**Background**

The limb-fitting centres of a public health service need an elbow-and-forearm unit for adults who have lost an arm above the elbow. It is a hybrid prosthetic elbow: the wearer's own movement bends it, while a battery serves its hold and an electric hand. The service buys by tender, 150 a year, and keeps units in use for years, so clinics must be able to change the electronics with hand tools. It is a premium product; function counts before price.

**Goals**

- Carry 11.3 kg (111 N) at the wrist with the elbow held.
- Hold from straight to 120° of flexion, in steps of 15° or less. Hold and release within 0.5 s, keep holding if power fails, and allow release by hand.
- Help the wearer lift the forearm with a hand of 200 to 500 g, centred 80 mm beyond the wrist. The wearer sets the help with the other hand, without tools, with 30 N of finger force at most.
- Turn at the socket by 90° each way and stay where it is put.
- Run 8 hours on a charge with the hand averaging 2 W. The hand takes 7.4 V, up to 5 A.
- Last five years at 300 bends a day.

**Constraints**

- Mass: 1.2 kg at most with battery, without hand.
- Width across the elbow: 100 mm at most, to pass a sleeve. Nothing more than 60 mm above the elbow axis, to suit long stumps.
- Elbow axis to wrist end: at least 240 mm, which the fitter can shorten by 40 mm.
- Socket: the standard 70 mm coupling, whose collar enters a 54.5 mm step and whose clamp ring grips a 62 mm lip.
- Wrist: standard 50 mm fittings.
- Battery: the service's 10.8 V, 3 Ah pack, 85 × 59 × 22 mm, 170 g, with five blade contacts, changed without tools.
- Six muscle electrodes and four switches plug in at the socket end.
- Protection: IP22.

The designer's answer:

**Thirty newton metres to hold, two to lift**

I make the forearm 273 mm long, so 111 N at the wrist puts 111 × 0.273 = 30.3 N m on the held elbow. Lifting asks far less. I take the forearm's moving side as 0.8 kg at 70 mm, or 0.55 N m when level. A 500 g hand at 353 mm adds 1.73 N m and a 200 g hand 0.69 N m. The help must therefore reach from about 1.2 to 2.3 N m. Hold and help differ so much that they get separate mechanisms.

**The lift spring goes inside the joint**

A long spring in the forearm is the obvious place. At the shortest length allowed, 200 mm, the joint takes about 30 mm, the wrist plug 20 and the battery 85. The 65 mm left must also hold the electronics. So the spring goes on the elbow axis, in a 46 mm drum between two side plates. The plates hang from a top ring that is the socket coupling. An arm plate at each end of the drum carries the forearm.

A spiral spring acting straight on the axis would pull hardest with the arm hanging, when no help is wanted. Instead, a cord runs from a pulley of 13 mm radius on the spring's arbor, over an idler on the drum, to a fixed stud 14 mm from the axis. With the arm straight the cord crosses the axis and lifts nothing; at 90° its lever is 11.6 mm.

The strip is 1.3 × 14 × 607 mm, which gives 15.5 N mm a degree. At 90° and the top setting it is wound about 190°: 2.9 N m, 227 N in the cord, and 2.6 N m of lift. The lowest setting takes off 120° and leaves 1.0 N m. With the arm hanging, the top setting winds it about 234°, or 3.6 N m and 280 N. The even bending stress is then 6 × 3600 / (14 × 1.3²) = 910 MPa, and the bends at the ends see more. The cord is an endless polyethylene loop of two 0.75 mm legs, with a breaking load of 1.5 kN. A hood 0.4 mm over the idler keeps a slack cord in its groove.

**A dial that fingers turn and the spring can't**

Turned directly, 3.6 N m at a 15 mm finger radius would need 240 N. One planetary stage of 4:1 leaves 60 N, still twice the limit. Two stages in one 54-tooth ring gear give 16:1: 0.23 N m before losses and about 0.32 with them, or 21 N. The price is 5.3 turns from end to end.

The spring must not turn the dial back. A ratchet would hold one way only and need a release. I use a wrap spring in a hardened 21 mm bore: the dial's claw draws it in either way, and the gear's cam spreads it when the spring pushes back. A pin in a slot of the spring cup limits the winding.

**Teeth hold; the motor only lets go**

A friction brake would hold at any angle. At 25 mm radius and a friction of 0.15 it needs 30.3 / (0.15 × 0.025) = 8 kN of clamping on one face. Teeth need almost none, and the brief allows steps. A hardened sector on the near side plate gives 13 positions, 11.25° apart, from −4° to 131°. A two-toothed pawl slides in the near arm plate and carries 30.3 / 0.025 = 1.2 kN.

A spring seats the pawl, so loss of power changes nothing. A 12 mm gearmotor turns a crank of 1.5 mm throw through half a turn. Its 0.11 N m peak gives 73 N, against 7.6 N from the spring at full draw. On the way back the crank leaves the pawl to its spring, which waits for the next notch. The crank rests at dead centre either way, without current.

The pawl's two teeth lean 5.6° either way from its travel, so as it backs out, one 7° flank takes the whole load at only 1.4°. That pushes the pawl out with 29 N, while a friction of 0.1 on flank and channel resists with 240 N. At mid-stroke the motor can't overcome the difference of 211 N, so the wearer must take a full load off before the elbow releases. That misses the brief and stays open until the buyer answers, though it also keeps a full load from being dropped.

Below a friction of 29 / 2400 = 0.012 the pawl would slip out and drop the load. Oiled steel stays well above that, which the proof load must show with the teeth oiled. Flanks under 5.6° would hook behind the sector's teeth and jam the pawl.

The lock's force lands beside the near bearing, so that one is a 6804, 7 mm wide; the far one is a 6704, 4 mm wide. Rubber buffers meet the ends of travel before metal does.

**Metal at the joint, nylon around it**

At 150 a year, moulds would have to be paid for by very few covers. Shell, panel, door and housings are sintered in PA12, which also allows ribs, catches and undercuts without tooling. Yoke and arm plates are 7075 aluminium, turned or milled, with corners that a cutter can reach. Gears, lock sector and pawl are 42CrMo4, with bronze planets.

The shell hangs on four M4 screws, in rows 65 mm apart. The wrist load pulls 111 × 167 / 65 / 2 = 143 N on each rear insert, so the roof there is a thick saddle with a cross rib.

**Power and signals past a moving elbow**

The battery lies under a clip-on door in the underside, with the main board ahead of it. Thirteen input sockets sit on a board inside the top ring. A bundle of round wires bending at the joint would need a free loop under the covers. A flat cable coiled in a cassette round the drum only winds and unwinds.

The button lead has seven-way plugs and the motor lead six-way. The seven-way plug's nose is 7.8 mm wide and the motor socket's mouth 6.8 mm, so motor voltage can't reach the buttons by a wrong connection.

**Building and servicing**

The ring gear and then the spring pack, with its four planets, enter the drum from the far side, and the other gears and the brake from the dial side. The cord is strung with the spring relaxed; the far arm and side plate follow, then the spring is wound and its stop pin pressed in. Cable cassette, joint cover, near arm with the lock, near side plate and top ring come next. Boards, covers, shell and panel close it.

In the clinic, three M3 screws free the underside panel with the main board and the button board. One M1.6 screw then frees the clip over the lock's sensor, which slides forward out of its groove. The cord is renewed at the factory.

**Check against the brief**

- *11.3 kg held:* to be tested by proof load. The worse sector dowel sees up to 785 N from the torque and 606 N from half the pawl's push, at most 1.4 kN or 200 MPa in shear; the worst M2.5 ring screw 0.9 kN, or 270 MPa. The pawl channel's wall is estimated at 250 MPa against 460.
- *Hold angles and steps:* met, −4° to 131° by 11.25°, against 0° to 120° by 15°.
- *Hold and release:* half a turn at 1080°/s takes 0.17 s; met without load, but missed for release under full load, which must first be relieved. Will the buyer accept that, since a stronger motor could drop the load? The hold survives loss of power. Release by hand isn't shown: with the battery out a finger reaches the crank's wheel, but must also turn the 150:1 gearmotor backward. That force, with and without load, is to be worked out.
- *Lift help:* 1.0 to 2.6 N m at 90°; at 45° the margin is only 1.7 against 1.6 N m before friction. The friction of cord and bearings must be worked out; if it takes that 0.1 N m, the spring needs a stiffer strip. To be tested.
- *Finger force:* about 21 N, to be tested.
- *Turning at the socket:* the ring has no stop of its own, so 90° is met as far as the socket's own parts and the slack of its electrode leads allow; the friction, set by the clamp ring on an acetal band, is to be tested.
- *8 hours:* 2 W for the hand and about 1 W for the electronics, for 8 h at 85 % efficiency, take 28 of 32 Wh; to be tested. A pack that has lost 13 % falls short, so the buyer must say when packs are retired.
- *5 A to the hand:* to be tested. The converter runs close to its temperature limit if a hand stalls for minutes. The controller therefore cuts the current back before that, after a time still to be found by test, towards which stalls in close succession add up.
- *Five years:* not shown for the 550 000 bends. The stress in the spring's end bends must be worked out, then spring, cord, flat cable and lock tested.
- *Mass:* the budget is 986 g; my sum of the pieces is nearer 1050 g. Either meets 1.2 kg; to be weighed.
- *Width:* met, 87.3 of 100 mm over dial and far cheek.
- *Height over the axis:* met, 51.1 of 60 mm at the card headers.
- *Length:* met, 273 mm against 240, with the last 53 mm empty for cutting.
- *Socket coupling:* the sizes are met, a 54.5 mm step and a 62 mm lip. The lip is cut back in places for screws, so its strength must be worked out.
- *50 mm wrist:* the width is met at every length. The shell is a straight 50 mm tube over its last 53 mm, with a steeper taper behind; tapered to the end, it would be about 52 mm wide after a cut of 40 mm, and the fitter would have to dress it. Whether the 13 mm left after the full cut seat every fitting is to be checked.
- *Battery, changed without tools:* met; a fingernail opens the door, and the bay's 86.4 × 59.6 × 22.4 mm takes the pack.
- *Inputs:* met, 13 sockets for ten plugs.
- *IP22:* overlapping covers without seals; to be tested.
- *Clinic service:* met for the four boards and for the lock's sensor, which a screwed clip holds in reach with the panel off; glued in, it would be factory work. For the lock motor and its encoder, a driver's reach to the screws is to be checked. Missed for the flat cable, which is factory work. May the cable, inside the joint, stay so?
- *Price:* not costed.

One smaller weakness: the M1.6 screws of the housings and of the sensor's clip have 0.2 mm of play in sintered holes, which may need reaming.

I hold back the model's release until the lip's strength and the force of release by hand have been worked out, tests have set the time after which the hand's current is cut back, the oiled lock has held its proof load, and the buyer has agreed to the release only without full load and to the cable as factory work.

design.py (build123d, millimetres) builds the pieces and their assembly, and ends with product, the parts list, where each made piece names the folder of its shop programs. Its other words: bodies: what moves as one, the first standing still; joins: how the copies of a body hold; joints: a tree, each at 0 in the pose drawn; holds_by: the pair that keeps a setting, or hand, or load; flexible: thin and springy; stops: copies that meet at the end of a range; couples: gears, screws, belts and cables; followers: pushed along until they touch; springs: their two ends; cables: drawn only; order: each copy with the way it comes from, and how far; show: about six seconds of the product at work; stands: false if it is held, hung or bolted down; mounted: what a wall, door or bench holds; planet: wheels on a carrier; bends: pressed aside as the other moves; part_of: the larger machine; carries: the load of its use; yearly: how many are made in a year; spec: the ratings, loads, sizes and flows of such a product; turn: leaves its place by turning; drives: what moves each axis; tools: tool points with their payload. Part 1 of 4:

FILE: design.py
"""Hybrid above-elbow prosthesis: a spring-balanced elbow with an electric lock, and its forearm."""

import functools
import math
from bisect import bisect
from itertools import accumulate

from build123d import *


# ---- Axes. x runs along the forearm, z up the upper arm; the dial is on the -y side.
FLEXION, LEAST_FLEXION, MOST_FLEXION = 97, -5, 135
LEAN = FLEXION - 90
AXIS_HEIGHT = 38.8
HUMERAL_X = -3  # the upper arm's axis lies behind the elbow's
HUMERAL_SWING = 135  # each way
FOREARM_LENGTH, WRIST_D, WRIST_Z = 273, 50, -9  # takes a 50 mm quick-disconnect wrist or rotator
LEAD, SEAM = 0.3, 0.3  # lead-in chamfers; gaps between covers

# ---- Forearm skin: x, half width, bottom, top, height of the widest line, fullness above and below, depth of the scoop
WALL = 1.8
WRIST_ROW = (WRIST_D / 2, WRIST_Z - WRIST_D / 2, WRIST_Z + WRIST_D / 2, WRIST_Z, 2, 2, 0)
FOREARM_ROWS = (
    (-8, 38, -36.5, 7.5, -13, 5, 3.2, 0),
    (12, 39, -37, 7.5, -13, 5, 3.2, 0),
    (28, 39.5, -37, 8, -13, 5, 3.4, 1.5),
    (41, 39, -37, 13, -13, 4.8, 3.6, 8.3),
    (54, 38.5, -37, 20, -13, 4.4, 3.7, 17.3),
    (72, 38.5, -37, 26, -13, 3.7, 3.7, 9),
    (95, 41.5, -37, 31, -12, 2.6, 3.4, 1),
    (120, 40.5, -38, 29.5, -11, 2.35, 2.9, 0),
    (150, 36, -39, 24.5, -10, 2.2, 2.4, 0),
    (180, 31.5, -38.5, 20.5, -9.5, 2.05, 2.1, 0),
    (198, 28.5, -36.8, 18.5, -9.2, 2, 2, 0),
    *((x, *WRIST_ROW) for x in (210, 219, 234, FOREARM_LENGTH)),  # a straight tube from 220 on, so that a shortened end takes the same fittings
)
SHELL_START = 4
PANEL_END, PANEL_SEAM_Z = 184.5, -14.5
DOOR_X, DOOR_HALF, DOOR_TOP, DOOR_CORNER = (12, 127), 33.3, -26, 7
DOOR_TAB_Y, DOOR_TAB_W, DOOR_RIB_Y, DOOR_TOE_Z = 20, 7, 9, -31  # two toes keep the pack forward in its bay
CLIP_W, CLIP_LEAF, CLIP_END, CATCH_Z, CATCH_OVERLAP, NAIL_NOTCH_D, NAIL_LIP = 24, 1.4, -37.4, -34.4, 0.9, 10, 1
BUTTON_X, BUTTON_Y, BUTTON_D, BUTTON_WELL_D = 21, 8.3, 9.3, 12
PIP_D, PIP_Z, PIP_ANGLES = 1, -36.3, ((0,), (-6, 6))  # one pip in the calibration button's well and two in the power button's, to tell them by touch
DECK_Z, DECK_FLOOR_Z, LAMP_X = -28.3, -33.8, 27.5  # button deck
RIB, RIB_BAND_X, RIB_BAND_R, BAFFLE_R = 1.2, (200, 208), 23.4, 20
SPINE, SPINE_T = ((45, 1.4), (69, 1.4), (74, -3), (106, -3), (150, 14), (180, 19)), 1.6  # lower edge of the lengthwise rib, which bridges the lock motor
SADDLE_X, SHELL_INSERT, BAY_INSERT = (36, 53), (4, 6), (3, 3)  # the thick roof and its cross rib spread the pull of the rear bosses; thread and length of the inserts
BULKHEAD, BULKHEAD_T = ((0, 5.5), (30, 5.5), (34, 2), (40.2, -11)), 2.6  # its lower edge; it spreads the push of the front bosses
STRINGER, STRINGER_Z, STRINGER_T = ((125, 40), (178, 25.5), (RIB_BAND_X[0] + RIB / 2, 24.5)), -8.6, 2  # along the edge of the panel's window
NOSE_RIB_T, NOSE_RIB_HOLE = 3, (25.5, 24)  # along the front edge of that window
FOAM_X, FOAM_T, FOAM_D, FOAM_GRIP = RIB_BAND_X[0] + RIB, 10, 48, 1.6

# ---- Upper housing: z, half width, back, front, x of the widest line, fullness in front and behind, no scoop
HOUSING_R, HOUSING_TOP, HOUSING_WALL = 37, 44, 1.7
HOUSING_ROWS = (
    (5, 38.8, -37.5, 33, HUMERAL_X, 2, 2.3, 0),
    (18, 38.6, -39, 33.5, HUMERAL_X, 2, 2.25, 0),
    (31, 37.6, -39.7, 34, HUMERAL_X, 2, 2.1, 0),
    (HOUSING_TOP, HOUSING_R, HUMERAL_X - HOUSING_R, HUMERAL_X + HOUSING_R, HUMERAL_X, 2, 2, 0),
)
BROW, BROW_ANGLE, BROW_ROOT_X, BROW_R = (34, 40.7), 36, -2, 6  # the slant under the front, which clears the forearm at full flexion
CHEEK_RINGS = ((29.3, 29.4, 1.2), (32.5, 27.8, 1.1), (35.5, 25.9, 0.8), (37.8, 24, 0.4), (39.3, 22.3, 0))  # station, radius, shift
CHEEK_SHIFT_ANGLE, CHEEK_CROWN, CHEEK_BLEND = 45, 42.5, 4
CHEEK_FACE, CHEEK_R = CHEEK_RINGS[-1][:2]
COVER_HALF, COVER_EDGE_R, COVER_CROWN_R, COVER_WALL, COVER_ARC = 29, 30.3, 33.6, 1.4, (7, 282)
COVER_LIP_R, COVER_LIP_END, COVER_LIP_ARC = (26.9, 28.5), 27, (140, 225)  # on the far cheek, under the cover's free edge
DIAL_R, DIAL_BACK, DIAL_RIM, DIAL_FACE = 21.2, 38, 40.4, 44.8
DIAL_CAP_D, DIAL_CAP_T, DIAL_FLAT_R = 14, 0.5, 7.3
SCALLOPS, SCALLOP_SPAN, SCALLOP_R, SCALLOP_FLOOR, DIAL_POSE = 4, 70, (8, 19.8), 39.6, 57

# ---- Top ring: the 70 mm upper connection. The socket's collar sits in the step, and its clamp ring grips the lip.
RING_FOOT, RING_SEAT, RING_FLANGE_TOP, LIP_SLOPE, RING_TOP = 35, 37.5, 42.2, (45.6, 46.7), 48.5
RING_SKIRT_D, RING_FLANGE_D, NECK_D, LIP_D = 54.6, 69.6, 56.6, 62
RING_LAND_D, RING_LAND_Z, TAB_PLAY = 66, 36.3, 0.05  # two notches in this land locate the side plates
RING_STEP_D, RING_STEP_Z, RING_BORE_D, RING_LEDGE_D, RING_LEDGE_Z = 54.5, 47, 51, 40, 38.5
RING_SCREW_R, RING_SCREW_FLOOR, RING_SCREW_WELL = 31.3, 39.6, 4.8
PLATE_SCREW_X, HOUSING_SCREW_X, SEAM_SCREW_ANGLE = (-10.2, -0.6, 4.8, 10.2), -5.4, 8
LIP_RELIEF_R, LIP_RELIEF_SPAN, KEY_NOTCH_W, KEY_NOTCH_Z, DRIVER_NOTCH_D = 28.5, 48, 3.2, 45.7, 4
BAND_D, BAND_T, BAND_SLIT, BAND_GRIP = 59.3, 1.5, 2, 0.4  # the friction band in the neck, which the socket's clamp ring squeezes

# ---- The joint. A station is a distance along the elbow axis
DRUM_ENDS, DRUM_D, DRUM_BAND_D, DRUM_BORE, DRUM_MOUTH = (-22, 20), 46, 46.8, 42.6, 43.4
DRUM_BAND, DRUM_LUG_ENDS, WEB, WEB_BORE = (1.5, 7), (-8.5, 15), (14, 18), 31.2
LUG_R, FAR_LUG_R, LUG_D, PIN_LUG_D, LUG_THREAD, CUTTER_R = 24.5, 23.6, 5.4, 7, 5.5, 2.6
NEAR_LUGS, FAR_LUGS, COVER_LUGS, DOWEL_LUG, DISC_LUG = range(30, 360, 60), (5, *range(60, 360, 60)), (180, 240), 120, 120  # the first far lug stands aside for the cord
COVER_SCREW_STATION, WINDOW_FLOOR, PIN_HOLE_END = 17.5, -13.5, -7.8
WINDOW_HALF, WINDOW_CLEAR, WINDOW_EDGE_R = 9.1, 1.7, 0.5  # one side of the window stands so far from the idler's pin, and the other from the cord's middle
BUSH_D, BUSH_BORE = 8, 6

ARM_T, ARM_STEP_D, ARM_STEP, ARM_SHOULDER_D, PILOT_DEPTH = 4, 28, 28.8, 23, 1
HUB_D, HUB_BORE, HUB_HOLE, BRAKE_ROOM_D, BRAKE_ROOM = 20, 16, 13.5, 24.4, 26.5
ARM_TOP, ROOT_TOP, ROOT_X, ROOT_END, JOG_FACE, JOG_BOTTOM, JOG_ENDS, JOG_R = 1, 3, (32, 35.5), 30.5, 22, -10.5, (54, 77.5), 27.2
BLADE_R, BLADE, BLADE_BELLY_X, BLADE_BOTTOM = 31.4, (29.8, 32.8), (43, 75), -15
BOSS_X, BOSS_STATIONS, BOSS_W, BOSS_SEAT_Z, BOSS_TOP_Z = (41, 106), (17, 22), 9.5, -8, -3.5
BOSS_MID_Z = (BOSS_SEAT_Z + BOSS_TOP_Z) / 2
BRACKET_X, BRACKET_SIZE, BRACKET_SCREW_X, CABLE_HOLE_X = 91.5, (30, 9, 2), (-12, 12), (-6.7, 0, 6.7)
BRACKET_THREAD, CABLE_HOLE_D, CABLE_THREAD_D, CABLE_THREAD_PITCH = 4, 5, 4.83, 0.794  # 10-32 UNF, for the lift cable's loop

PLATE_IN, PLATE_OUT, PLATE_R, PLATE_BOSS_D, PLATE_BOSS = 29.3, 35.5, 22.5, 36, 37.3
TAB_HALF, TAB_IN, TAB_OUT, TAB_ARCH_R, TAB_THREAD = 12.4, 27.5, 33.5, 31.3, 4.6
NEAR_BEARING, FAR_BEARING, SMALL_BEARING, ARBOR_BEARING, ARBOR_FLANGE, NEEDLE_BEARING = (20, 32, 7), (20, 27, 4), (8, 16, 5), (12, 18, 4), (19.5, 0.8), (4, 8, 8)
NEAR_SMALL_AT, FAR_SMALL_AT, PLATE_WEB, PLATE_WELL_D = 27.5, 24, 33.7, 32.6
END_LUG_R, END_LUG_ARC = (24, 26.8), (160, 190)  # on the near arm; it meets the ends of the lock sector's rim
BUTTRESS_R, BUTTRESS_END = 28.6, NEAR_LUGS[0]  # on the near arm, between lock sector and joint cover; it backs the wall that the loaded pawl bears on
COVER_NOTCH_END = 10  # degrees; the joint cover's corner, under the shell, clears the buttress's fillet
STOP_ANGLE, STOP_HALF, STOP_RELIEF, STOP_IN_R, STOP_OUT_R, STOP_FACE = -12, 16, 1, 15.9, 21, 26.3  # the far arm's lug carries only the buffers
BUFFER_R, BUFFER_D, BUFFER_L, BUFFER_PROUD, BUFFER_HOLE, BUFFER_NOTCH = 17.2, 3, 5, 0.6, 2.8, 3.3
GUIDE_ANGLE, GUIDE_W, GUIDE_T, GUIDE_R, GUIDE_SCREW_R = 127, 7, 0.6, 26.8, 19.3
CASSETTE, CASSETTE_R, CASSETTE_WALL, CASSETTE_SLIT = (0.2, 7.8), (23.7, 28.7), 0.8, 1  # the slit is in degrees
CASSETTE_LUG_R, CASSETTE_LUG_END, CASSETTE_LUG_ARC = 25.4, -7, 22
FLEX_T, FLEX_WRAP, FLEX_TAIL_STATION = 0.15, 1136, -4  # the flat cable's thickness, and the degrees of its coil as drawn

MODULE, SUN_TEETH, PLANET_TEETH, PLANETS, BACKLASH = 0.5, 18, 18, 4, 0.05
RING_TEETH = SUN_TEETH + 2 * PLANET_TEETH
PLANET_R, STAGE_RATIO = MODULE * (SUN_TEETH + PLANET_TEETH) / 2, 1 + RING_TEETH / SUN_TEETH
DIAL_RATIO = STAGE_RATIO**2  # two stages in one ring gear
RING_GEAR, RING_SLEEVE_D, RING_SLEEVE_END = (9.5, WEB[0]), 31, 17.9
CARRIER_SUN_FACE, PLANET_FACE, PLANET_FOOT = (10.1, 13.8), (9.5, 13.7), 8.6
CARRIER, CARRIER_D, CARRIER_STUB_D, CARRIER_STUD_D, CARRIER_STUD_END = (13.8, 15.3), 23, 7.5, 2.98, 17.8
SUN_FACE, SUN_NOSE_END, INPUT_PLANET_FACE, INPUT_PLANETS = (15.4, 17.9), 10.5, (15.35, 17.85), 3
WEB_SCREW_R, GEAR_SCREWS, BRAKE_SCREWS = 18, range(0, 360, 60), range(30, 360, 120)
BRAKE_BORE, BRAKE_FLOOR, BRAKE_SLEEVE_D, BRAKE_SLEEVE_END = 21, 20, 24, 26.2
WIRE_DEPTH, WIRE_W, WRAP_TURNS, WRAP_PITCH, WRAP_START, WRAP_GRIP = 1.4, 1, 4.5, 1.02, 20.2, 0.25  # free, the wrap spring is so much larger than its bore
WRAP_R, TANG_R, TANG_TIP, TANG_SLACK = (BRAKE_BORE - WIRE_DEPTH) / 2, 1.7, 4.9, 12
CAM, CAM_SQUARE, CAM_HUB_R, CAM_R, CAM_FILLET = (20.1, 25.8), 4.2, 4, 8.7, 1.05
SQUARE_PLAY, CAM_SQUARE_R, PILOT_HOLE = 0.05, 0.5, 3
CLAW, CLAW_BORE, CLAW_D, CLAW_FLANGE_END = (20.3, 26), 9, 13, 27.2
SQUARE, DIAL_SHAFT_END, DIAL_HUB_D, DIAL_HUB_FLATS, DIAL_HUB_END = 5.5, 38.3, 13, 11, 42

CUP, CUP_FLOOR, CUP_D, CUP_BORE, CUP_WALL_ARC = (-9.3, 8.5), 5.5, 42.45, 40, (125, 250)
STRIP_T, STRIP_W, SPIRAL_START, SPIRAL_PITCH, SPIRAL_HALF_TURNS, SPIRAL_STATION = 1.3, 14, 7.3, 1.52, 13, -1.9
SPIRAL_PRELOAD, CUP_SWING = 170, (-105, 15)  # degrees of wind as drawn, and how far the dial takes the cup from there
CUP_STOP_R, CUP_STOP_ANGLE, CUP_SLOT_W, CUP_SLOT_DEPTH, STOP_PIN_L = 18, 210, 3.3, 1.8, 14
INNER_HOOK_R, INNER_HOOK_TIP, HOOK_SLOT_W, ARBOR_FLAT = 3.3, -0.9, 1.5, 4.7
TAIL_R, TAIL_ARC, OUTER_HOOK_R, OUTER_HOOK_TIP = 20.15, 100, 1.6, 0.45  # the spring's tail lies round the outside of the cup's bar
BAR_R, BAR_NOSE_ARC, BAR_NOSE_R = (17.55, TAIL_R - STRIP_T / 2), 25, 14
SPIRAL_END = SPIRAL_START + SPIRAL_HALF_TURNS * SPIRAL_PITCH / 2
DISC, ARBOR_D, ARBOR_JOURNAL, CLIP_GROOVE, ARBOR_END = (-12.7, -9.5), 11.9, 5, (8.55, 9.25), 9.95
CORD_D, CORD_PLANES, GROOVE_W, FLANGE_RISE = 0.75, (-15.7, -19.5), 1.6, 1.1  # each of the cord's two legs; their station on the first pulley and on the thimble
FIRST_PULLEY, FIRST_R, EYE_ANGLE, EYE_R, EYE_PIN_D, EYE_FLAT, EYE_BLEND = (-17.7, -13.7), 13, 200, 10.5, 4, 7.1, 6
SECOND_PULLEY, SECOND_D, SECOND_R, SECOND_LEAD, SECOND_ENTRY, SECOND_BEVEL, PULLEY_ANGLE = (-21.75, -13.75), 17, 7.6, 2.25, -15.9, 0.9, 330
ANCHOR_R, CRANK, CRANK_W, STUD_D, STUD_END, ANCHOR_END = 14, (-22.7, -20.35), 8, 4, -18, -37.3
THIMBLE_D, THIMBLE_FLANGE_D, THIMBLE_FLANGE_T, THIMBLE_PLAY = 6.6, 9, 0.7, 0.08
ANCHOR_ANGLE = PULLEY_ANGLE - 270 - math.degrees(math.asin(SECOND_R / LUG_R))  # the cord crosses the axis when the arm is straight
CORD_ANGLE = PULLEY_ANGLE - 270 - math.degrees(math.asin((FIRST_R - SECOND_R) / LUG_R))  # where it leaves the first pulley and meets the second
LEVER_T, LEVER_R, LEVER_W, ANCHOR_HOLE, SHAFT_THREAD = 2, 18.5, 6.4, 8.1, 6.3
LEVER_ANGLES = (90, 99, 108)  # each further screw hole takes up 1.8 of cord
KEEPER, KEEPER_FOOT, KEEPER_R, KEEPER_ARC, KEEPER_LUGS = (-21.7, -7.9), -14.3, (25, 28), (-67, 12), (FAR_LUGS[-1], FAR_LUGS[0])
HOOD_GAP, HOOD_T, HOOD_HALF = 0.4, 1.2, 80  # the gap is about half of a leg of the cord

LOCK_POSITIONS, LOCK_PITCH, LOCK_IN_USE = 13, 11.25, 9
SECTOR_R, SECTOR_BACK_R, SECTOR_BORE, SECTOR_T, NOTCH_X, NOTCH_R, FLANK_ANGLE = 26.5, 22.8, 29, 5, 24.6, 1.05, 7
SECTOR_SCREW_R, SECTOR_SCREWS, SECTOR_DOWELS = 19.3, (45, 150, 210, 315), (100, 260)
SECTOR_DOWEL_HOLE, SECTOR_DOWEL_OUT, SECTOR_DOWEL_FLOOR, SECTOR_VENT_D = 4.7, 4, 0.8, 2  # the dowels are captive between two floors
PAWL_Z, PAWL_H, PAWL_STATIONS, PAWL_END, PAWL_PLAY, TOOTH_TIP_R, TOOTH_PLAY = -4.75, 8, (24.3, 28.8), 66, 0.04, 0.6, 0.02
PAWL_SPRING, SPRING_NECK_W, CHANNEL_R = (3.4, 4.4, 9), 4.7, 1.6  # the spring's inside, outside and fitted length
FLARE_L, FLARE_ANGLE = 1, 10  # the channel's upper wall flares at its mouth, so that the pawl doesn't bear on the edge
LOCK_AT, THROW, LOST_MOTION, LOCK_PIN_D, LOCK_JOURNAL, WHEEL_D, WHEEL, SET_SCREW_STATION = (61, -5.4), 1.5, 0.2, 2.5, 6, 12.6, (14.2, 21.7), 17.5
MOTOR_PLATE_T, MOTOR_PLATE_SCREW_X, MOTOR_SEAT_END, MOTOR_SCREW_X, MOTOR_LENGTH, MOTOR_SHAFT_L, MOTOR_FLAT = 2, (47.5, 52), 54.3, 4.5, 24, 10, 1
PAWL_COVER_X, PAWL_COVER_T, PAWL_COVER_SCREWS = (34, 75.5), 1.5, ((47, -12.2), (69, -12.2))
MAGNET_X, MAGNET_D, SENSOR_X, SENSOR_SIZE, SENSOR_FLOOR = 64.1, 2, 67, (3, 4, 1.5), 23.65  # the magnet comes under the sensor as the teeth leave their notches
SENSOR_GROOVE_X = SENSOR_X - 2.2  # the groove's round corners place the sensor
SENSOR_CLIP_X, SENSOR_CLIP_Z, SENSOR_CLIP_T, SENSOR_CLIP_SCREW = (67.7, 72.4), (-10.4, -2.8), 1, (70.4, -8.8)  # clear of the crank's wheel; the thread lies beside the narrow neck of the pawl's channel
PAWL_TRAVEL = 2 * THROW - LOST_MOTION
PAWL_ANGLE = math.degrees(math.asin(PAWL_Z / SECTOR_R))
SECTOR_TURN = PAWL_ANGLE + LEAN - (LOCK_IN_USE - LOCK_POSITIONS // 2) * LOCK_PITCH

# ---- Battery and boards
PACK, PACK_X, PACK_TOP, PACK_PLAY = (85, 59, 22), 34, -12, 0.3  # three-cell smart pack with a five-way blade socket
BAY_WALL, BAY_ROOF, BAY_SLOPE, BLADE_PITCH = 1.2, -10.7, 6, 4  # the bay's elbow end leans back, so that the pack pivots out by its tab
WHEEL_WINDOW = (16, 12.5)  # in the bay's roof: with the pack out, a finger turns the lock's crank
BAY_SCREW_X, NOSE_SCREW_X, NOSE_PAD_Z, NOSE_PAD_W, NOSE_PAD_H = (BOSS_X[0], 98), 177, -33, 12, 9
INPUT_D, INPUT_T, STACK_H, LOGIC_T = 50, 1, 4, 1.6
INPUT_SCREW_R, INPUT_SCREW_ANGLES = 22.4, (35, 140, 270)
PORT_PITCH = 7
PORTS = [*((PORT_PITCH * (k - 2.5), -9.4, 0) for k in range(6)), *((PORT_PITCH * (k - 2), -14.8, 0) for k in range(5)), (-21, -2.6, 90), (-21, 4.4, 90)]
LOGIC_CORNER, LOGIC_R, STANDOFFS, STACK_AT, FLEX_SOCKET_AT = (-17.5, -6), 24.8, ((-7.6, 18), (20.6, -2.8)), (5, 15), (-12, 3)
HEADER_X, HEADER_Y, HEADER_SIZE, HEADER_WAYS, HEADER_PITCH = (-13.4, -7.4), 4.6, (4.6, 15, 6), 10, 1.27
MAIN_X, MAIN_SIZE, MAIN_HOLES = 141, (60, 46, 1.6), ((-7, -17.5), (-7, 17.5), (25.5, -17.5), (25.5, 17.5))
MAIN_FLEX_AT, MAIN_KEYS_AT, MAIN_MOTOR_AT, MAIN_SENSOR_AT, MAIN_WRIST_AT, MAIN_PACK_AT = (-26, 9), (-26, -5), (-26, -16), (-19.8, -18.5), (25, -6), (-19.8, 0)
KEYS_X, KEYS_SIZE, KEYS_HOLE_Y, KEYS_SOCKET_AT, SWITCH_H, SWITCH_TRAVEL = 22.5, (14.4, 44, 1), 18.5, (2.5, 0.5), 4.7, 1  # the switches stand 5 high, and are fitted 0.3 pressed
SMALL_PLUG, LARGE_PLUG = (1, 3, 2.9, 4.3, 1.2), (3, 3.7, 7.4, 9.9, 7)  # pitch, extra width, depth, height, and how far the plug stands out
MOTOR_WAYS, KEYS_WAYS = 6, 7  # JST SH; both plugs of the button lead have an empty way, which makes them too wide for the motor's socket

# ---- Screws: head diameter, head height, key; clearance holes
CAP = {1.6: (3, 1.6, 1.5), 2.5: (4.5, 2.5, 2)}
BUTTON_HEAD = {3: (5.7, 1.65, 2), 4: (7.6, 2.2, 2.5)}
COUNTERSUNK = {1.6: (3.2, 0.8, 0.9), 2: (4.48, 1.24, 1.3), 2.5: (5.6, 1.55, 1.5), 3: (6.72, 1.86, 2)}
SET_SCREW, CLEAR = (2, 4), {1.6: 1.8, 2: 2.4, 2.5: 2.9, 3: 3.4, 4: 4.5}
PRESS, SEAT_FIT = 0.02, 0.01  # a dowel's hole is reamed so much under, and a bearing's seat bored

UP = (Align.CENTER, Align.CENTER, Align.MIN)
DOWN = (Align.CENTER, Align.CENTER, Align.MAX)
ACROSS = Plane.XZ  # X forward, Y up, Z the station
SUBTRACT, INTERSECT = Mode.SUBTRACT, Mode.INTERSECT


# ======== Helpers

def polar(r, angle):
    return r * math.cos(math.radians(angle)), r * math.sin(math.radians(angle))


def circle_of(r, angles):
    return [polar(r, a) for a in angles]


def at_station(z, points, flip=False):
    """Places on the face at that station, which looks along +Z, or along -Z if flipped."""
    return [Location((x, y, z), (180 * flip, 0, 0)) for x, y in points]


def span(xs, ys, zs, mode=Mode.ADD):
    """A block between two values on each axis."""
    with Locations(tuple(sum(pair) / 2 for pair in (xs, ys, zs))):
        return Box(*(abs(b - a) for a, b in (xs, ys, zs)), mode=mode)


def stepped(start, *steps, bore=False, lead=LEAD):
    """The half section (radius, z) of a shaft or a bore from its steps (diameter, end), with a lead-in on each edge that stands out; a small step is a taper."""
    points, out = [], -1 if bore else 1
    for k, (d, end) in enumerate(steps):
        rises = [out * (d - steps[i][0]) / 2 if 0 <= i < len(steps) and steps[i][0] else 1 for i in (k - 1, k + 1)]
        (da, a), (db, b) = ((rise, 3 * rise) if 0 < rise < lead else [min(lead, max(rise, 0) / 2, (end - start) / 3)] * 2 for rise in rises)
        points += [(d / 2 - out * da, start)] * (0 < a == da) + [(d / 2, start + a), (d / 2, end - b)] + [(d / 2 - out * db, end)] * (0 < b == db)
        start = end
    return points


def turned(outside, inside=None):
    """The body of revolution about Z between two half sections."""
    inside = inside or [(0, outside[0][1]), (0, outside[-1][1])]
    with BuildPart() as blank:
        with BuildSketch(Plane.XZ):
            with BuildLine():
                Polyline(*outside, *reversed(inside), close=True)
            make_face()
        revolve(axis=Axis.Z)
    return blank.part


def corners(sketch):
    """The inside corners of the sketch being built: those that have more metal than air round them."""
    face = sketch.face()
    share = lambda v: sum(face.is_inside(Vector(v) + polar(0.02, a)) for a in range(1, 360, 6)) / 60
    return [v for v in sketch.vertices() if share(v) > 0.52]


def wedge(a, b, reach=60):
    """The corners of a fan from the axis, between two angles."""
    return [(0, 0), *(polar(reach, a + (b - a) * k / 4) for k in range(5))]


def countersinks(places, d, depth):
    with Locations(*places):
        CounterSinkHole(CLEAR[d] / 2, COUNTERSUNK[d][0] / 2, depth, 90)


def holes(places, d, depth):
    with Locations(*places):
        Cylinder(d / 2, depth, align=DOWN, mode=SUBTRACT)


def tooth_points(teeth, tip, root, thicker):
    """For each involute tooth, its flanks as (root, pitch, tip) points: first the rising one, then the falling one."""
    pitch_r = MODULE * teeth / 2
    base_r = pitch_r * math.cos(math.radians(20))
    involute = lambda r: math.tan(a := math.acos(min(base_r / r, 1))) - a
    half = lambda r: math.degrees((math.pi * MODULE / 2 + thicker) / 2 / pitch_r + involute(pitch_r) - involute(r))
    radii = (pitch_r - root * MODULE, pitch_r, pitch_r + tip * MODULE)
    return [([polar(r, 360 * k / teeth - half(r)) for r in radii], [polar(r, 360 * k / teeth + half(r)) for r in radii[::-1]]) for k in range(teeth)]


@functools.cache
def gear_outline(teeth, tip=1, root=1.17, thicker=-BACKLASH):
    flanks = [flank for tooth in tooth_points(teeth, tip, root, thicker) for flank in tooth]
    with BuildSketch() as gear:
        with BuildLine():
            for flank, following in zip(flanks, flanks[1:] + flanks[:1]):
                ThreePointArc(*flank)
                Line(flank[-1], following[0])
        make_face()
    return gear.sketch


def faired(rows):
    """Twice as many rows, on the fair curve (a cubic B-spline) that the given ones control."""
    ends = [[2 * a - b for a, b in zip(rows[i], rows[k])] for i, k in ((0, 1), (-1, -2))]
    net, out = [ends[0], *rows, ends[1], ends[1]], []
    for k in range(2 * len(rows) - 1):
        weights = (1, 23, 23, 1) if k % 2 else (8, 32, 8, 0)
        out.append([sum(w * v for w, v in zip(weights, column)) / 48 for column in zip(*net[k // 2:k // 2 + 4])])
    return out


@functools.cache
def section(half, low, high, mid, full_high, full_low, scoop, count=18):
    """Evenly spaced points round one section. Fullness 2 is an ellipse, 5 nearly square."""
    fine = []
    for k in range(361):
        c, s = polar(1, k / 2 - 90)
        full, rise = (full_high, high - mid) if s > 0 else (full_low, low - mid)
        across = abs(c) ** (2 / full)
        fine.append(Vector(half * across, mid + rise * abs(s) ** (2 / full) - (s > 0) * scoop * math.cos(math.pi / 2 * across**2) ** 2))
    run = [0, *accumulate((b - a).length for a, b in zip(fine, fine[1:]))]
    spots = [(bisect(run, s := run[-1] * k / count) - 1, s) for k in range(1, count)]
    side = [fine[i] + (fine[i + 1] - fine[i]) * ((s - run[i]) / (run[i + 1] - run[i])) for i, s in spots]
    return [Vector(0, fine[0].Y), *side, Vector(0, fine[-1].Y), *(Vector(-p.X, p.Y) for p in reversed(side))]


@functools.cache
def skin(rows, wall=0.0):
    """The smooth solid through the rows, or the room that lies a wall inside it and runs past both ends."""
    frame = Plane.YZ if rows == FOREARM_ROWS else Plane((0, 0, 0), x_dir=(0, -1, 0), z_dir=(0, 0, 1))
    rows = faired(rows)
    rings, wires = [section(*row[1:]) for row in rows], []
    for k, (row, ring) in enumerate(zip(rows, rings)):
        a, b, points = max(k - 1, 0), min(k + 1, len(rows) - 1), []
        along = Vector(0, 0, row[0] + bool(wall) * ((k == len(rows) - 1) - (k == 0)))
        for i, p in enumerate(ring):
            way = (ring[(i + 1) % len(ring)] - ring[i - 1]).normalized()
            out = Vector(way.Y, -way.X)
            slope = (rings[b][i] - rings[a][i]).dot(out) / (rows[b][0] - rows[a][0])
            points.append(frame.from_local_coords(p - out * wall * math.hypot(1, slope) + along))
        wires.append(Wire([Edge.make_spline(points, periodic=True, parameters=list(range(len(points) + 1)))]))
    return Solid.make_loft(wires)


def cover_radius(station):
    return COVER_CROWN_R - (COVER_CROWN_R - COVER_EDGE_R) * (station / COVER_HALF) ** 2


@functools.cache
def barrel(gap):
    """The room that the joint cover sweeps, with a gap all round."""
    half = COVER_HALF + SEAM
    with BuildPart() as swept:
        with BuildSketch():
            with BuildLine():
                arc = ThreePointArc((-COVER_EDGE_R - gap, -half), (-COVER_CROWN_R - gap, 0), (-COVER_EDGE_R - gap, half))
                Polyline(arc @ 1, (0, half), (0, -half), arc @ 0)
            make_face()
        revolve(axis=Axis.Y)
    return swept.part


@functools.cache
def cheek_relief():
    """The room that the two cheeks and the dial take as the forearm swings round them."""
    with BuildPart() as swept:
        with BuildSketch():
            with BuildLine():
                flank = Spline(*((-r - shift - 0.5, y) for y, r, shift in CHEEK_RINGS))
                Polyline(flank @ 1, (-CHEEK_R - 0.5, DIAL_FACE), (0, DIAL_FACE), (0, COVER_HALF - 1), ((flank @ 0).X, COVER_HALF - 1), flank @ 0)
            make_face()
            mirror(about=Plane.XZ)
        revolve(axis=Axis.Y)
    return swept.part


# ======== Yoke

RING_OUTSIDE = [*stepped(RING_FOOT, (RING_SKIRT_D, RING_LAND_Z), (RING_LAND_D, RING_SEAT), (RING_FLANGE_D, RING_FLANGE_TOP), (NECK_D, RING_TOP))[:-2],
                (NECK_D / 2, LIP_SLOPE[0]), (LIP_D / 2, LIP_SLOPE[1]), (LIP_D / 2, RING_TOP - 0.5), (LIP_D / 2 - 0.5, RING_TOP)]
RING_INSIDE = stepped(RING_FOOT, (RING_LEDGE_D, RING_LEDGE_Z), (RING_BORE_D, RING_STEP_Z), (RING_STEP_D, RING_TOP), bore=True)
RING_BEVEL = Plane((BROW[0] - HUMERAL_X, 0, BROW[1]), x_dir=(0, 1, 0), z_dir=(math.sin(math.radians(BROW_ANGLE)), 0, -math.cos(math.radians(BROW_ANGLE)))).offset(-HOUSING_WALL - SEAM)


def on_screw_circle(x, side):
    return x, side * math.sqrt(RING_SCREW_R**2 - x * x)


def plate_screws(side):
    return [on_screw_circle(x, side) for x in PLATE_SCREW_X]


def housing_screws(side):
    return [polar(RING_SCREW_R, side * SEAM_SCREW_ANGLE), on_screw_circle(HOUSING_SCREW_X, side), polar(RING_SCREW_R, side * (180 - SEAM_SCREW_ANGLE))]


def lip_reliefs():
    """Where the lip is cut back to let screws and driver pass: at both sides, at the back, and twice in front."""
    with BuildSketch() as relief:
        for middle, width in ((90, LIP_RELIEF_SPAN), (270, LIP_RELIEF_SPAN), (180, 3 * SEAM_SCREW_ANGLE)):
            Polygon(*wedge(middle - width / 2, middle + width / 2, 42), align=None)
        Circle(LIP_RELIEF_R, mode=SUBTRACT)
        fillet([v for v in relief.vertices() if math.hypot(v.X, v.Y) < LIP_D / 2], 1.6)
        for side in (-1, 1):
            with Locations(Location(polar(RING_SCREW_R + 2, side * SEAM_SCREW_ANGLE), side * SEAM_SCREW_ANGLE)):
                SlotCenterToCenter(4, DRIVER_NOTCH_D)
    return relief.sketch


def tab_notches():
    with BuildSketch() as notches:
        Rectangle(2 * (TAB_HALF + TAB_PLAY), RING_FLANGE_D + 2)
        Circle(RING_SKIRT_D / 2, mode=SUBTRACT)
        fillet([v for v in notches.vertices() if math.hypot(v.X, v.Y) < RING_LAND_D / 2], 1.6)
    return notches.sketch


def make_top_ring():
    with BuildPart() as ring:
        add(turned(RING_OUTSIDE, RING_INSIDE))
        split(bisect_by=RING_BEVEL, keep=Keep.BOTTOM)  # clears the housing's slant
        extrude(Pos(Z=RING_TOP) * lip_reliefs(), amount=HOUSING_TOP - RING_TOP, dir=(0, 0, 1), mode=SUBTRACT)
        extrude(Pos(Z=RING_FOOT) * tab_notches(), amount=RING_SEAT - RING_FOOT, dir=(0, 0, 1), mode=SUBTRACT)
        span((-LIP_D / 2, -RING_BORE_D / 2 + 1), (-KEY_NOTCH_W / 2, KEY_NOTCH_W / 2), (KEY_NOTCH_Z, RING_TOP), SUBTRACT)
        for side in (-1, 1):
            holes(at_station(RING_FLANGE_TOP, plate_screws(side)), RING_SCREW_WELL, RING_FLANGE_TOP - RING_SCREW_FLOOR)
            holes(at_station(RING_FLANGE_TOP, plate_screws(side)), CLEAR[2.5], 6)
            holes(at_station(RING_FLANGE_TOP, housing_screws(side)), 1.6, 6)
        holes(at_station(RING_LEDGE_Z, circle_of(INPUT_SCREW_R, INPUT_SCREW_ANGLES)), 2, 4)
    return ring.part


def make_friction_band():
    """A split liner that springs over the lip. The socket's clamp ring squeezes it, and the top ring turns in it."""
    with BuildPart() as band:
        with BuildSketch():
            Circle(BAND_D / 2)
            Circle((NECK_D - BAND_GRIP) / 2, mode=SUBTRACT)
            Rectangle(BAND_D, BAND_SLIT, align=(Align.MAX, Align.CENTER), mode=SUBTRACT)
        extrude(amount=BAND_T)
    return band.part


@functools.cache
def plate_outline():
    with BuildSketch() as outline:
        Circle(PLATE_R)
        with Locations((HUMERAL_X, 0)):
            Rectangle(2 * TAB_HALF, RING_SEAT, align=(Align.CENTER, Align.MIN))
        fillet(corners(outline), 6)
    return outline.sketch


def plate_screw_holes(side):
    """The four holes in the top of a side plate's tab."""
    return [Location((HUMERAL_X + x, RING_SEAT, y), (-90, 0, 0)) for x, y in plate_screws(side)]


def side_plate(side):
    """What the two side plates share: disc, tab and boss."""
    with BuildPart() as plate:
        extrude(Pos(Z=side * PLATE_IN) * plate_outline(), TAB_OUT - PLATE_IN, dir=(0, 0, side))
        with BuildSketch(Plane.XY.offset(side * PLATE_IN)):
            add(plate_outline())
            Circle(TAB_ARCH_R, mode=SUBTRACT)
        extrude(amount=side * (TAB_IN - PLATE_IN))
        for d, end in ((2 * PLATE_R, PLATE_OUT), (PLATE_BOSS_D, PLATE_BOSS)):
            with BuildSketch(Plane.XY.offset(side * TAB_OUT)):
                Circle(d / 2)
            extrude(amount=side * (end - TAB_OUT))
        holes(plate_screw_holes(side), 2.5, TAB_THREAD)
        with Locations(Location((0, 0, side * PLATE_IN), (180 * (side < 0), 0, 0))):
            _, d, width = NEAR_BEARING if side > 0 else FAR_BEARING
            Cylinder((d - SEAT_FIT) / 2, width, align=UP, mode=SUBTRACT)
            Cone(d / 2 + LEAD, d / 2, LEAD, align=UP, mode=SUBTRACT)
    return plate.part


def sector_holes(angles):
    return circle_of(SECTOR_SCREW_R, [SECTOR_TURN + a for a in angles])


def make_near_side_plate():
    with BuildPart() as plate:
        add(side_plate(1))
        holes(at_station(PLATE_BOSS, [(0, 0)]), SECTOR_BORE, 2)
        holes(at_station(PLATE_IN, sector_holes(SECTOR_SCREWS), flip=True), 2.5, 9)
        holes(at_station(PLATE_IN, sector_holes(SECTOR_DOWELS), flip=True), 3 - SEAT_FIT, SECTOR_DOWEL_HOLE)
    return plate.part


FAR_PLATE_SCREWS = [*circle_of(LEVER_R, LEVER_ANGLES), polar(GUIDE_SCREW_R, GUIDE_ANGLE)]


def lever_room():
    """The room that the anchor lever takes in all its positions."""
    with BuildSketch() as room:
        with Locations(*(Rot(Z=a) for a in LEVER_ANGLES)):
            Rectangle(PLATE_R, LEVER_W + 2 * SEAM, align=(Align.MIN, Align.CENTER))
        Circle(LEVER_R + LEVER_W / 2 + SEAM, mode=INTERSECT)
    return room.sketch


def stop_blocks():
    """Two arcs whose outer ends the far arm's buffers meet; the flex guide's foot lies between them."""
    with BuildSketch() as blocks:
        Circle(STOP_OUT_R)
        Circle(STOP_IN_R, mode=SUBTRACT)
        Polygon(*wedge(STOP_ANGLE + LEAST_FLEXION - 90 - STOP_HALF, STOP_ANGLE + MOST_FLEXION - 90 + STOP_HALF), align=None, mode=SUBTRACT)
        with Locations(Location(polar(PLATE_R, GUIDE_ANGLE), GUIDE_ANGLE)):
            Rectangle(PLATE_R, GUIDE_W + 0.3, mode=SUBTRACT)
    return blocks.sketch


def make_far_side_plate():
    with BuildPart() as plate:
        add(side_plate(-1))
        extrude(Pos(Z=-PLATE_IN) * stop_blocks(), PLATE_IN - STOP_FACE, dir=(0, 0, 1))
        holes(at_station(-PLATE_IN, [(0, 0)]), FAR_BEARING[1] - 2, PLATE_WEB - PLATE_IN)
        holes(at_station(-PLATE_IN, [(0, 0)]), ANCHOR_HOLE, 9)
        holes(at_station(-PLATE_OUT, [(0, 0)]), PLATE_WELL_D, 3)
        extrude(Pos(Z=-PLATE_BOSS) * lever_room(), PLATE_BOSS - PLATE_OUT, dir=(0, 0, 1), mode=SUBTRACT)
        holes(at_station(-STOP_FACE, FAR_PLATE_SCREWS), 2, 12)
    return plate.part


def notch_places():
    """Each notch is turned from the pawl's middle line; there is one more than there are positions, as the pawl has two teeth."""
    return [Rot(Z=(k - LOCK_POSITIONS / 2) * LOCK_PITCH - PAWL_ANGLE) * Pos(NOTCH_X, PAWL_Z) for k in range(LOCK_POSITIONS + 1)]


def taper(tip_r, thinner=0):
    """A notch, or a tooth that is thinner on each flank. The origin is the centre of the notch's root."""
    half = lambda x: (NOTCH_R + x * math.sin(math.radians(FLANK_ANGLE))) / math.cos(math.radians(FLANK_ANGLE)) - thinner
    tip = -tip_r if thinner else -NOTCH_R / math.sin(math.radians(FLANK_ANGLE))
    with BuildSketch() as shape:
        Polygon(*[(tip, half(tip)), (tip, -half(tip))] if thinner else [(tip, 0)], (6, -half(6)), (6, half(6)), align=None)
        fillet(shape.vertices().group_by(Axis.X)[0], tip_r)
    return shape.sketch


@functools.cache
def sector_outline():
    """The ends of its toothed rim are the elbow's stops."""
    ends = (END_LUG_ARC[1] - 360 + MOST_FLEXION - 90 - SECTOR_TURN, END_LUG_ARC[0] + LEAST_FLEXION - 90 - SECTOR_TURN)
    with BuildSketch() as outline:
        Circle(SECTOR_R)
        Polygon(*wedge(*ends), align=None, mode=INTERSECT)
        Circle(SECTOR_BACK_R)
        fillet(corners(outline), NOTCH_R)
        with Locations(*notch_places()):
            add(taper(NOTCH_R), mode=SUBTRACT)
    return outline.sketch


def make_lock_sector():
    with BuildPart() as sector:
        extrude(sector_outline(), SECTOR_T)
        holes(at_station(SECTOR_T, [(0, 0)]), SECTOR_BORE, SECTOR_T)
        countersinks(at_station(0, circle_of(SECTOR_SCREW_R, SECTOR_SCREWS), flip=True), 2.5, SECTOR_T)
        with Locations(*at_station(SECTOR_T, circle_of(SECTOR_SCREW_R, SECTOR_DOWELS))):
            CounterBoreHole(SECTOR_VENT_D / 2, (3 + PRESS) / 2, SECTOR_T - SECTOR_DOWEL_FLOOR, SECTOR_T)
    return sector.part


ANCHOR_SHAFT = ((10.4, -CRANK[0] + 1.3), (7.99, PLATE_OUT), (7.7, -ANCHOR_END))
ANCHOR_OUTSIDE = stepped(-STUD_END, (2 * ANCHOR_R + CRANK_W + 1, -CRANK[0]), *ANCHOR_SHAFT)


def crank_outline():
    with BuildSketch() as crank:
        Circle(6.5)
        with Locations(polar(ANCHOR_R, -ANCHOR_ANGLE)):
            Circle(CRANK_W / 2)
        with Locations(Rot(Z=-ANCHOR_ANGLE)):
            Rectangle(ANCHOR_R, CRANK_W, align=(Align.MIN, Align.CENTER))
        fillet(corners(crank), 4)
    return crank.sketch


def make_anchor_link():
    """A crank that stands still with the yoke; the cord's thimble turns on its stud. Z points away from the dial."""
    with BuildPart() as link:
        add(turned(stepped(-CRANK[0] - 1, *ANCHOR_SHAFT)))
        extrude(Pos(Z=-CRANK[1]) * crank_outline(), CRANK[1] - CRANK[0])
        with Locations((*polar(ANCHOR_R, -ANCHOR_ANGLE), -STUD_END)):
            Cylinder((STUD_D - THIMBLE_PLAY) / 2, STUD_END - CRANK[1], align=UP)
        with BuildSketch(Plane.XY.offset(PLATE_OUT)):
            Circle(5)
            Rectangle(SQUARE, SQUARE, mode=SUBTRACT)
        extrude(amount=3, mode=SUBTRACT)
        holes(at_station(-ANCHOR_END, [(0, 0)]), 3, SHAFT_THREAD)
    return link.part


THIMBLE_OUTSIDE = stepped(CRANK[1] + 0.05, (THIMBLE_D, STUD_END - THIMBLE_FLANGE_T), (THIMBLE_FLANGE_D, STUD_END), lead=0)
THIMBLE_INSIDE = stepped(CRANK[1] + 0.05, (STUD_D, STUD_END), bore=True, lead=0)


def make_thimble():
    """Lies in the bight of the cord's loop, so that bronze and not the cord turns on the stud. The first pulley's face keeps it on."""
    return turned(THIMBLE_OUTSIDE, THIMBLE_INSIDE)


def make_anchor_lever():
    with BuildPart() as lever:
        with BuildSketch() as outline:
            Circle(7)
            with Locations((0, -LEVER_R / 2)):
                SlotCenterToCenter(LEVER_R, LEVER_W, rotation=90)
            fillet(corners(outline), 4)
            Rectangle(SQUARE + 0.1, SQUARE + 0.1, mode=SUBTRACT)
        extrude(amount=LEVER_T)
        countersinks(at_station(LEVER_T, [(0, -LEVER_R)]), 2, LEVER_T)
    return lever.part


GUIDE_FOOT, GUIDE_LEG, GUIDE_BEND = GUIDE_SCREW_R - 3.5, PLATE_IN, 0.6


def make_flex_guide():
    """Carries the flat cable over the arm plate's rim, and holds its cassette still."""
    with BuildPart() as guide:
        with BuildSketch(Plane.XZ) as profile:
            Polygon((GUIDE_FOOT, 0), (GUIDE_R + GUIDE_T, 0), (GUIDE_R + GUIDE_T, GUIDE_LEG), (GUIDE_R, GUIDE_LEG), (GUIDE_R, GUIDE_T), (GUIDE_FOOT, GUIDE_T), align=None)
            fillet(profile.vertices().sort_by_distance((GUIDE_R + GUIDE_T, 0))[0], GUIDE_BEND + GUIDE_T)
            fillet(profile.vertices().sort_by_distance((GUIDE_R, GUIDE_T))[0], GUIDE_BEND)
        extrude(amount=GUIDE_W / 2, both=True)
        holes(at_station(GUIDE_T, [(GUIDE_SCREW_R, 0)]), CLEAR[2], GUIDE_T)
    return guide.part


COIL_R = (DRUM_BAND_D / 2, CASSETTE_R[1] - CASSETTE_WALL)


def make_flex_cassette():
    """A channel that is sprung over the drum's waist. In it the flat cable winds and unwinds like a clock spring, and touches no cover."""
    with BuildPart() as cassette:
        with BuildSketch(Plane.XZ.rotated((0, 0, 180 + CASSETTE_SLIT / 2))):
            with Locations((CASSETTE_R[0], sum(CASSETTE) / 2)):
                for wall, mode in ((0, Mode.ADD), (CASSETTE_WALL, SUBTRACT)):
                    Rectangle(CASSETTE_R[1] - CASSETTE_R[0] - wall, CASSETTE[1] - CASSETTE[0] - 2 * wall, align=(Align.MIN, Align.CENTER), mode=mode)
        revolve(axis=Axis.Z, revolution_arc=360 - CASSETTE_SLIT)
        with BuildSketch(Plane.XZ.rotated((0, 0, -CASSETTE_LUG_ARC / 2))):
            with Locations((CASSETTE_LUG_R, CASSETTE_LUG_END)):
                Rectangle(CASSETTE_R[1] - CASSETTE_LUG_R, CASSETTE[0] - CASSETTE_LUG_END, align=(Align.MIN, Align.MIN))
        revolve(axis=Axis.Z, revolution_arc=CASSETTE_LUG_ARC)
        with BuildSketch(Plane.XY.offset(CASSETTE_LUG_END)):  # the slot for the guide's tongue and the cable
            Circle(COIL_R[1])
            with Locations((GUIDE_R, 0)):
                Rectangle(5, GUIDE_W + SEAM, align=(Align.MIN, Align.CENTER), mode=INTERSECT)
        extrude(amount=CASSETTE[0] + CASSETTE_WALL - CASSETTE_LUG_END, mode=SUBTRACT)
    return cassette.part


# ======== Drum and arms

DRUM_FLANGE_D = 2 * LUG_R + PIN_LUG_D + 1

DRUM_INSIDE = stepped(DRUM_ENDS[0], (DRUM_MOUTH, DISC[1]), (DRUM_BORE, WEB[0]), (WEB_BORE, WEB[1]), (DRUM_BORE, DRUM_ENDS[1]), bore=True)
PULLEY_AT, CUP_STOP_AT, DISC_SCREW_STATION = polar(LUG_R, PULLEY_ANGLE), polar(CUP_STOP_R, CUP_STOP_ANGLE), sum(DISC) / 2
KEEPER_SCREW_STATION = (KEEPER_FOOT + KEEPER[1]) / 2


def arm_screws(side):
    return circle_of(LUG_R, NEAR_LUGS) if side > 0 else circle_of(FAR_LUG_R, FAR_LUGS)


def lugged(d, lugs, pin=False):
    """A disc with screw lugs, and perhaps the boss of the second pulley's pin."""
    with BuildSketch() as outline:
        Circle(d / 2)
        with Locations(*lugs):
            Circle(LUG_D / 2)
        if pin:
            with Locations(PULLEY_AT):
                Circle(PIN_LUG_D / 2)
        fillet(corners(outline), CUTTER_R)
    return outline.sketch


def drum_ends():
    return lugged(DRUM_D, arm_screws(-1), pin=True), lugged(DRUM_D, circle_of(LUG_R, [*NEAR_LUGS, *COVER_LUGS, DOWEL_LUG]))


def pulley_window():
    """The opening for the idler; one side runs parallel to the cord."""
    with BuildSketch() as window:
        with Locations(Rot(Z=PULLEY_ANGLE) * Pos(LUG_R - SECOND_D / 2 - 1, -WINDOW_HALF)):
            Rectangle(SECOND_D, 30, align=(Align.MIN, Align.MIN))
        with Locations(Rot(Z=CORD_ANGLE) * Pos(X=FIRST_R + WINDOW_CLEAR)):
            Rectangle(30, 80, align=(Align.MIN, Align.CENTER), mode=SUBTRACT)
    return window.sketch


def radial(angle, r, station):
    """A place on the outside of the drum or its cover, which looks outward."""
    return Rot(Z=angle) * Location((r, 0, station), (0, 90, 0))


def make_drum():
    with BuildPart() as drum:
        far, near = drum_ends()
        add(turned(stepped(DRUM_LUG_ENDS[0], (DRUM_D, DRUM_BAND[0]), (DRUM_BAND_D, DRUM_BAND[1]), (DRUM_D, DRUM_LUG_ENDS[1]), lead=0)))
        extrude(Pos(Z=DRUM_ENDS[0]) * far, DRUM_LUG_ENDS[0] - DRUM_ENDS[0])
        extrude(Pos(Z=DRUM_LUG_ENDS[1]) * near, DRUM_ENDS[1] - DRUM_LUG_ENDS[1])
        add(turned(DRUM_INSIDE), mode=SUBTRACT)
        extrude(Pos(Z=WINDOW_FLOOR) * pulley_window(), WINDOW_FLOOR - DRUM_ENDS[0], dir=(0, 0, -1), mode=SUBTRACT)
        holes(at_station(PIN_HOLE_END, [PULLEY_AT]), NEEDLE_BEARING[0] - PRESS, 7)
        holes(at_station(DRUM_ENDS[0], arm_screws(-1), flip=True), 2, LUG_THREAD)
        holes(at_station(DRUM_ENDS[1], arm_screws(1)), 2, DRUM_ENDS[1] - DRUM_LUG_ENDS[1])
        holes(at_station(DRUM_ENDS[1], [polar(LUG_R, DOWEL_LUG)]), 3 - PRESS, DRUM_ENDS[1] - DRUM_LUG_ENDS[1])
        holes(at_station(WEB[1], circle_of(WEB_SCREW_R, [*GEAR_SCREWS, *BRAKE_SCREWS])), 2, WEB[1] - WEB[0])
        holes(at_station(WEB[1], [CUP_STOP_AT]), 3 + PRESS, WEB[1] - WEB[0])
        holes([*(radial(a, LUG_R + 3, COVER_SCREW_STATION) for a in COVER_LUGS), radial(DISC_LUG, LUG_R + 3, DISC_SCREW_STATION)], 2, 7)
        holes([radial(a, LUG_R + 3, KEEPER_SCREW_STATION) for a in KEEPER_LUGS], 2, 7)
    return drum.part


ARM_END, BOSS_IN = BOSS_X[1] + BOSS_W / 2, BOSS_STATIONS[0] - BOSS_W / 2
BRACKET_SCREWS, CABLE_HOLES = ([(BRACKET_X + x, BOSS_MID_Z) for x in xs] for xs in (BRACKET_SCREW_X, CABLE_HOLE_X))


def drum_end(side):
    return abs(DRUM_ENDS[side > 0])


def arm_face(side):
    return drum_end(side) + ARM_T


def hub_end(side):
    return PLATE_IN + (NEAR_BEARING if side > 0 else FAR_BEARING)[2]


def shell_screws(side):
    return [(x, BOSS_SEAT_Z, side * station) for x, station in zip(BOSS_X, BOSS_STATIONS)]


def arc_band(radii, arc):
    with BuildSketch() as band:
        Circle(radii[1])
        Circle(radii[0], mode=SUBTRACT)
        Polygon(*wedge(*arc), align=None, mode=INTERSECT)
    return band.sketch


@functools.cache
def arm_outline(side):
    with BuildSketch() as outline:
        Circle(LUG_R)
        with Locations(*arm_screws(side), *[polar(LUG_R, DOWEL_LUG)] * (side > 0)):
            Circle(LUG_D / 2)
        if side > 0:
            add(arc_band(END_LUG_R, NEAR_LUGS[2:4]))
            SlotArc(Edge.make_circle(LUG_R, start_angle=0, end_angle=BUTTRESS_END), 2 * (BUTTRESS_R - LUG_R))
        Polygon((0, ROOT_TOP), (0, 0), polar(LUG_R + 3.1, 292), (31, JOG_BOTTOM), (36, JOG_BOTTOM), *((x, BLADE_BOTTOM) for x in BLADE_BELLY_X), (ARM_END, JOG_BOTTOM),
                (ARM_END, ARM_TOP), (ROOT_X[1], ARM_TOP), (ROOT_X[0], ROOT_TOP), align=None)
        fillet(corners(outline), CUTTER_R)
    return outline.sketch


def arm_plate(side):
    """Disc, hub, jog and blade of one arm, with the two bosses that carry the shell."""
    stations = lambda *values: [side * v for v in values]
    face = lambda station, points, outward=True: at_station(side * station, points, flip=(side > 0) != outward)
    with BuildPart() as arm:
        extrude(Pos(Z=side * drum_end(side)) * arm_outline(side), BLADE[1] - drum_end(side), dir=(0, 0, side))
        span((ROOT_END, ARM_END), (-20, 5), stations(0, JOG_FACE), SUBTRACT)
        span((JOG_ENDS[side > 0], ARM_END), (-20, 5), stations(0, BLADE[0]), SUBTRACT)
        span((33, ARM_END), (-20, JOG_BOTTOM), stations(0, BLADE[0]), SUBTRACT)
        for r, station in ((JOG_R, arm_face(side)), (BLADE_R, COVER_HALF)):
            with BuildSketch(Plane.XY.offset(side * station)):
                Circle(r)
                Polygon(*wedge(BUTTRESS_END, 325, 40), align=None)
            extrude(amount=side * 10, mode=SUBTRACT)
        for x, station in zip(BOSS_X, BOSS_STATIONS):
            span((x - BOSS_W / 2, x + BOSS_W / 2), (BOSS_SEAT_Z, BOSS_TOP_Z), stations(station - BOSS_W / 2, BLADE[0]))
        holes([Location(at, (90, 0, 0)) for at in shell_screws(side)], CLEAR[SHELL_INSERT[0]], BOSS_TOP_Z - BOSS_SEAT_Z)
        end, seat_r = hub_end(side), (HUB_D + SEAT_FIT) / 2
        hub = [(ARM_STEP_D / 2, arm_face(side)), (ARM_STEP_D / 2, ARM_STEP), (ARM_SHOULDER_D / 2, ARM_STEP), (ARM_SHOULDER_D / 2, PLATE_IN), (seat_r, PLATE_IN), (seat_r, end - LEAD), (seat_r - LEAD, end)]
        add(turned([(r, side * z) for r, z in hub]))
        holes(face(end, [(0, 0)]), HUB_BORE - SEAT_FIT, end - (NEAR_SMALL_AT if side > 0 else FAR_SMALL_AT))
        with Locations(*face(end, [(0, 0)])):
            CounterSinkHole(HUB_HOLE / 2, HUB_BORE / 2 + LEAD, end, 90)
        holes(face(drum_end(side), [(0, 0)], False), DRUM_BORE if side > 0 else DRUM_MOUTH, PILOT_DEPTH)
        countersinks(face(arm_face(side), arm_screws(side)), 2, 5)
        holes(face(BLADE[1], BRACKET_SCREWS), 2, BRACKET_THREAD)
        holes(face(BLADE[1], CABLE_HOLES), CABLE_HOLE_D, BLADE[1] - BLADE[0])
    return arm.part


MOTOR_PLATE_SCREWS, MOTOR_PLATE_THREAD = [(x, BOSS_MID_Z) for x in MOTOR_PLATE_SCREW_X], 5
CHANNEL_FLOOR, CHANNEL_END = PAWL_STATIONS[0] - PAWL_PLAY, PAWL_END + PAWL_SPRING[2]


def pockets(*blocks):
    """Round-cornered pockets along the pawl's middle line, each from one x to another and of a height."""
    with BuildSketch() as pocket:
        for start, end, height in blocks:
            with Locations(((start + end) / 2, PAWL_Z)):
                RectangleRounded(end - start, height, CHANNEL_R)
    return pocket.sketch


def make_near_arm_plate():
    """The pawl and its spring lie in a channel of the outer face, and the pawl's sensor in a groove behind it."""
    height = PAWL_H + 2 * PAWL_PLAY
    channel = pockets((SECTOR_BACK_R, PAWL_END + PAWL_TRAVEL + SEAM, height), (PAWL_END, CHANNEL_END, SPRING_NECK_W), (CHANNEL_END - 2 * CHANNEL_R - 0.1, CHANNEL_END, height))
    with BuildPart() as arm:
        add(arm_plate(1))
        extrude(Pos(Z=arm_face(1)) * arc_band(END_LUG_R, END_LUG_ARC), ARM_STEP - arm_face(1), dir=(0, 0, 1))
        span((BOSS_X[0] + BOSS_W / 2, MOTOR_SEAT_END), (BOSS_SEAT_Z, BOSS_TOP_Z), (BOSS_IN, JOG_FACE))
        extrude(Pos(Z=CHANNEL_FLOOR) * channel, 10, dir=(0, 0, 1), mode=SUBTRACT)
        with BuildSketch(Plane.XY.offset(CHANNEL_FLOOR)):
            with Locations((JOG_R + FLARE_L, PAWL_Z + height / 2)):
                Rectangle(2 * FLARE_L, FLARE_L, rotation=-FLARE_ANGLE, align=(Align.MAX, Align.MAX))
        extrude(amount=10, mode=SUBTRACT)
        extrude(Pos(Z=SENSOR_FLOOR) * pockets((SENSOR_GROOVE_X, JOG_ENDS[1] + 3, SENSOR_SIZE[1] + 0.6)), 3, dir=(0, 0, -1), mode=SUBTRACT)
        holes(at_station(BLADE[1], [LOCK_AT]), LOCK_JOURNAL, BLADE[1] - JOG_FACE)
        holes(at_station(BRAKE_ROOM, [(0, 0)]), BRAKE_ROOM_D, 7)
        holes(at_station(arm_face(1), [polar(LUG_R, DOWEL_LUG)]), 3 + PRESS, 5)
        holes(at_station(BOSS_IN, MOTOR_PLATE_SCREWS, flip=True), 2, MOTOR_PLATE_THREAD)
        holes(at_station(JOG_FACE, [SENSOR_CLIP_SCREW], flip=True), 1.6, 4)
        holes(at_station(BLADE[1], PAWL_COVER_SCREWS), 2, BLADE[1] - BLADE[0])
    return arm.part


BUFFER_PLACES = [Rot(Z=STOP_ANGLE + way * STOP_HALF) * Location((BUFFER_R, way * (BUFFER_PROUD - BUFFER_D / 2)), 90 * way) for way in (-1, 1)]  # X points out of the lug's flank
BUFFERS = [(place.position.X, place.position.Y) for place in BUFFER_PLACES]
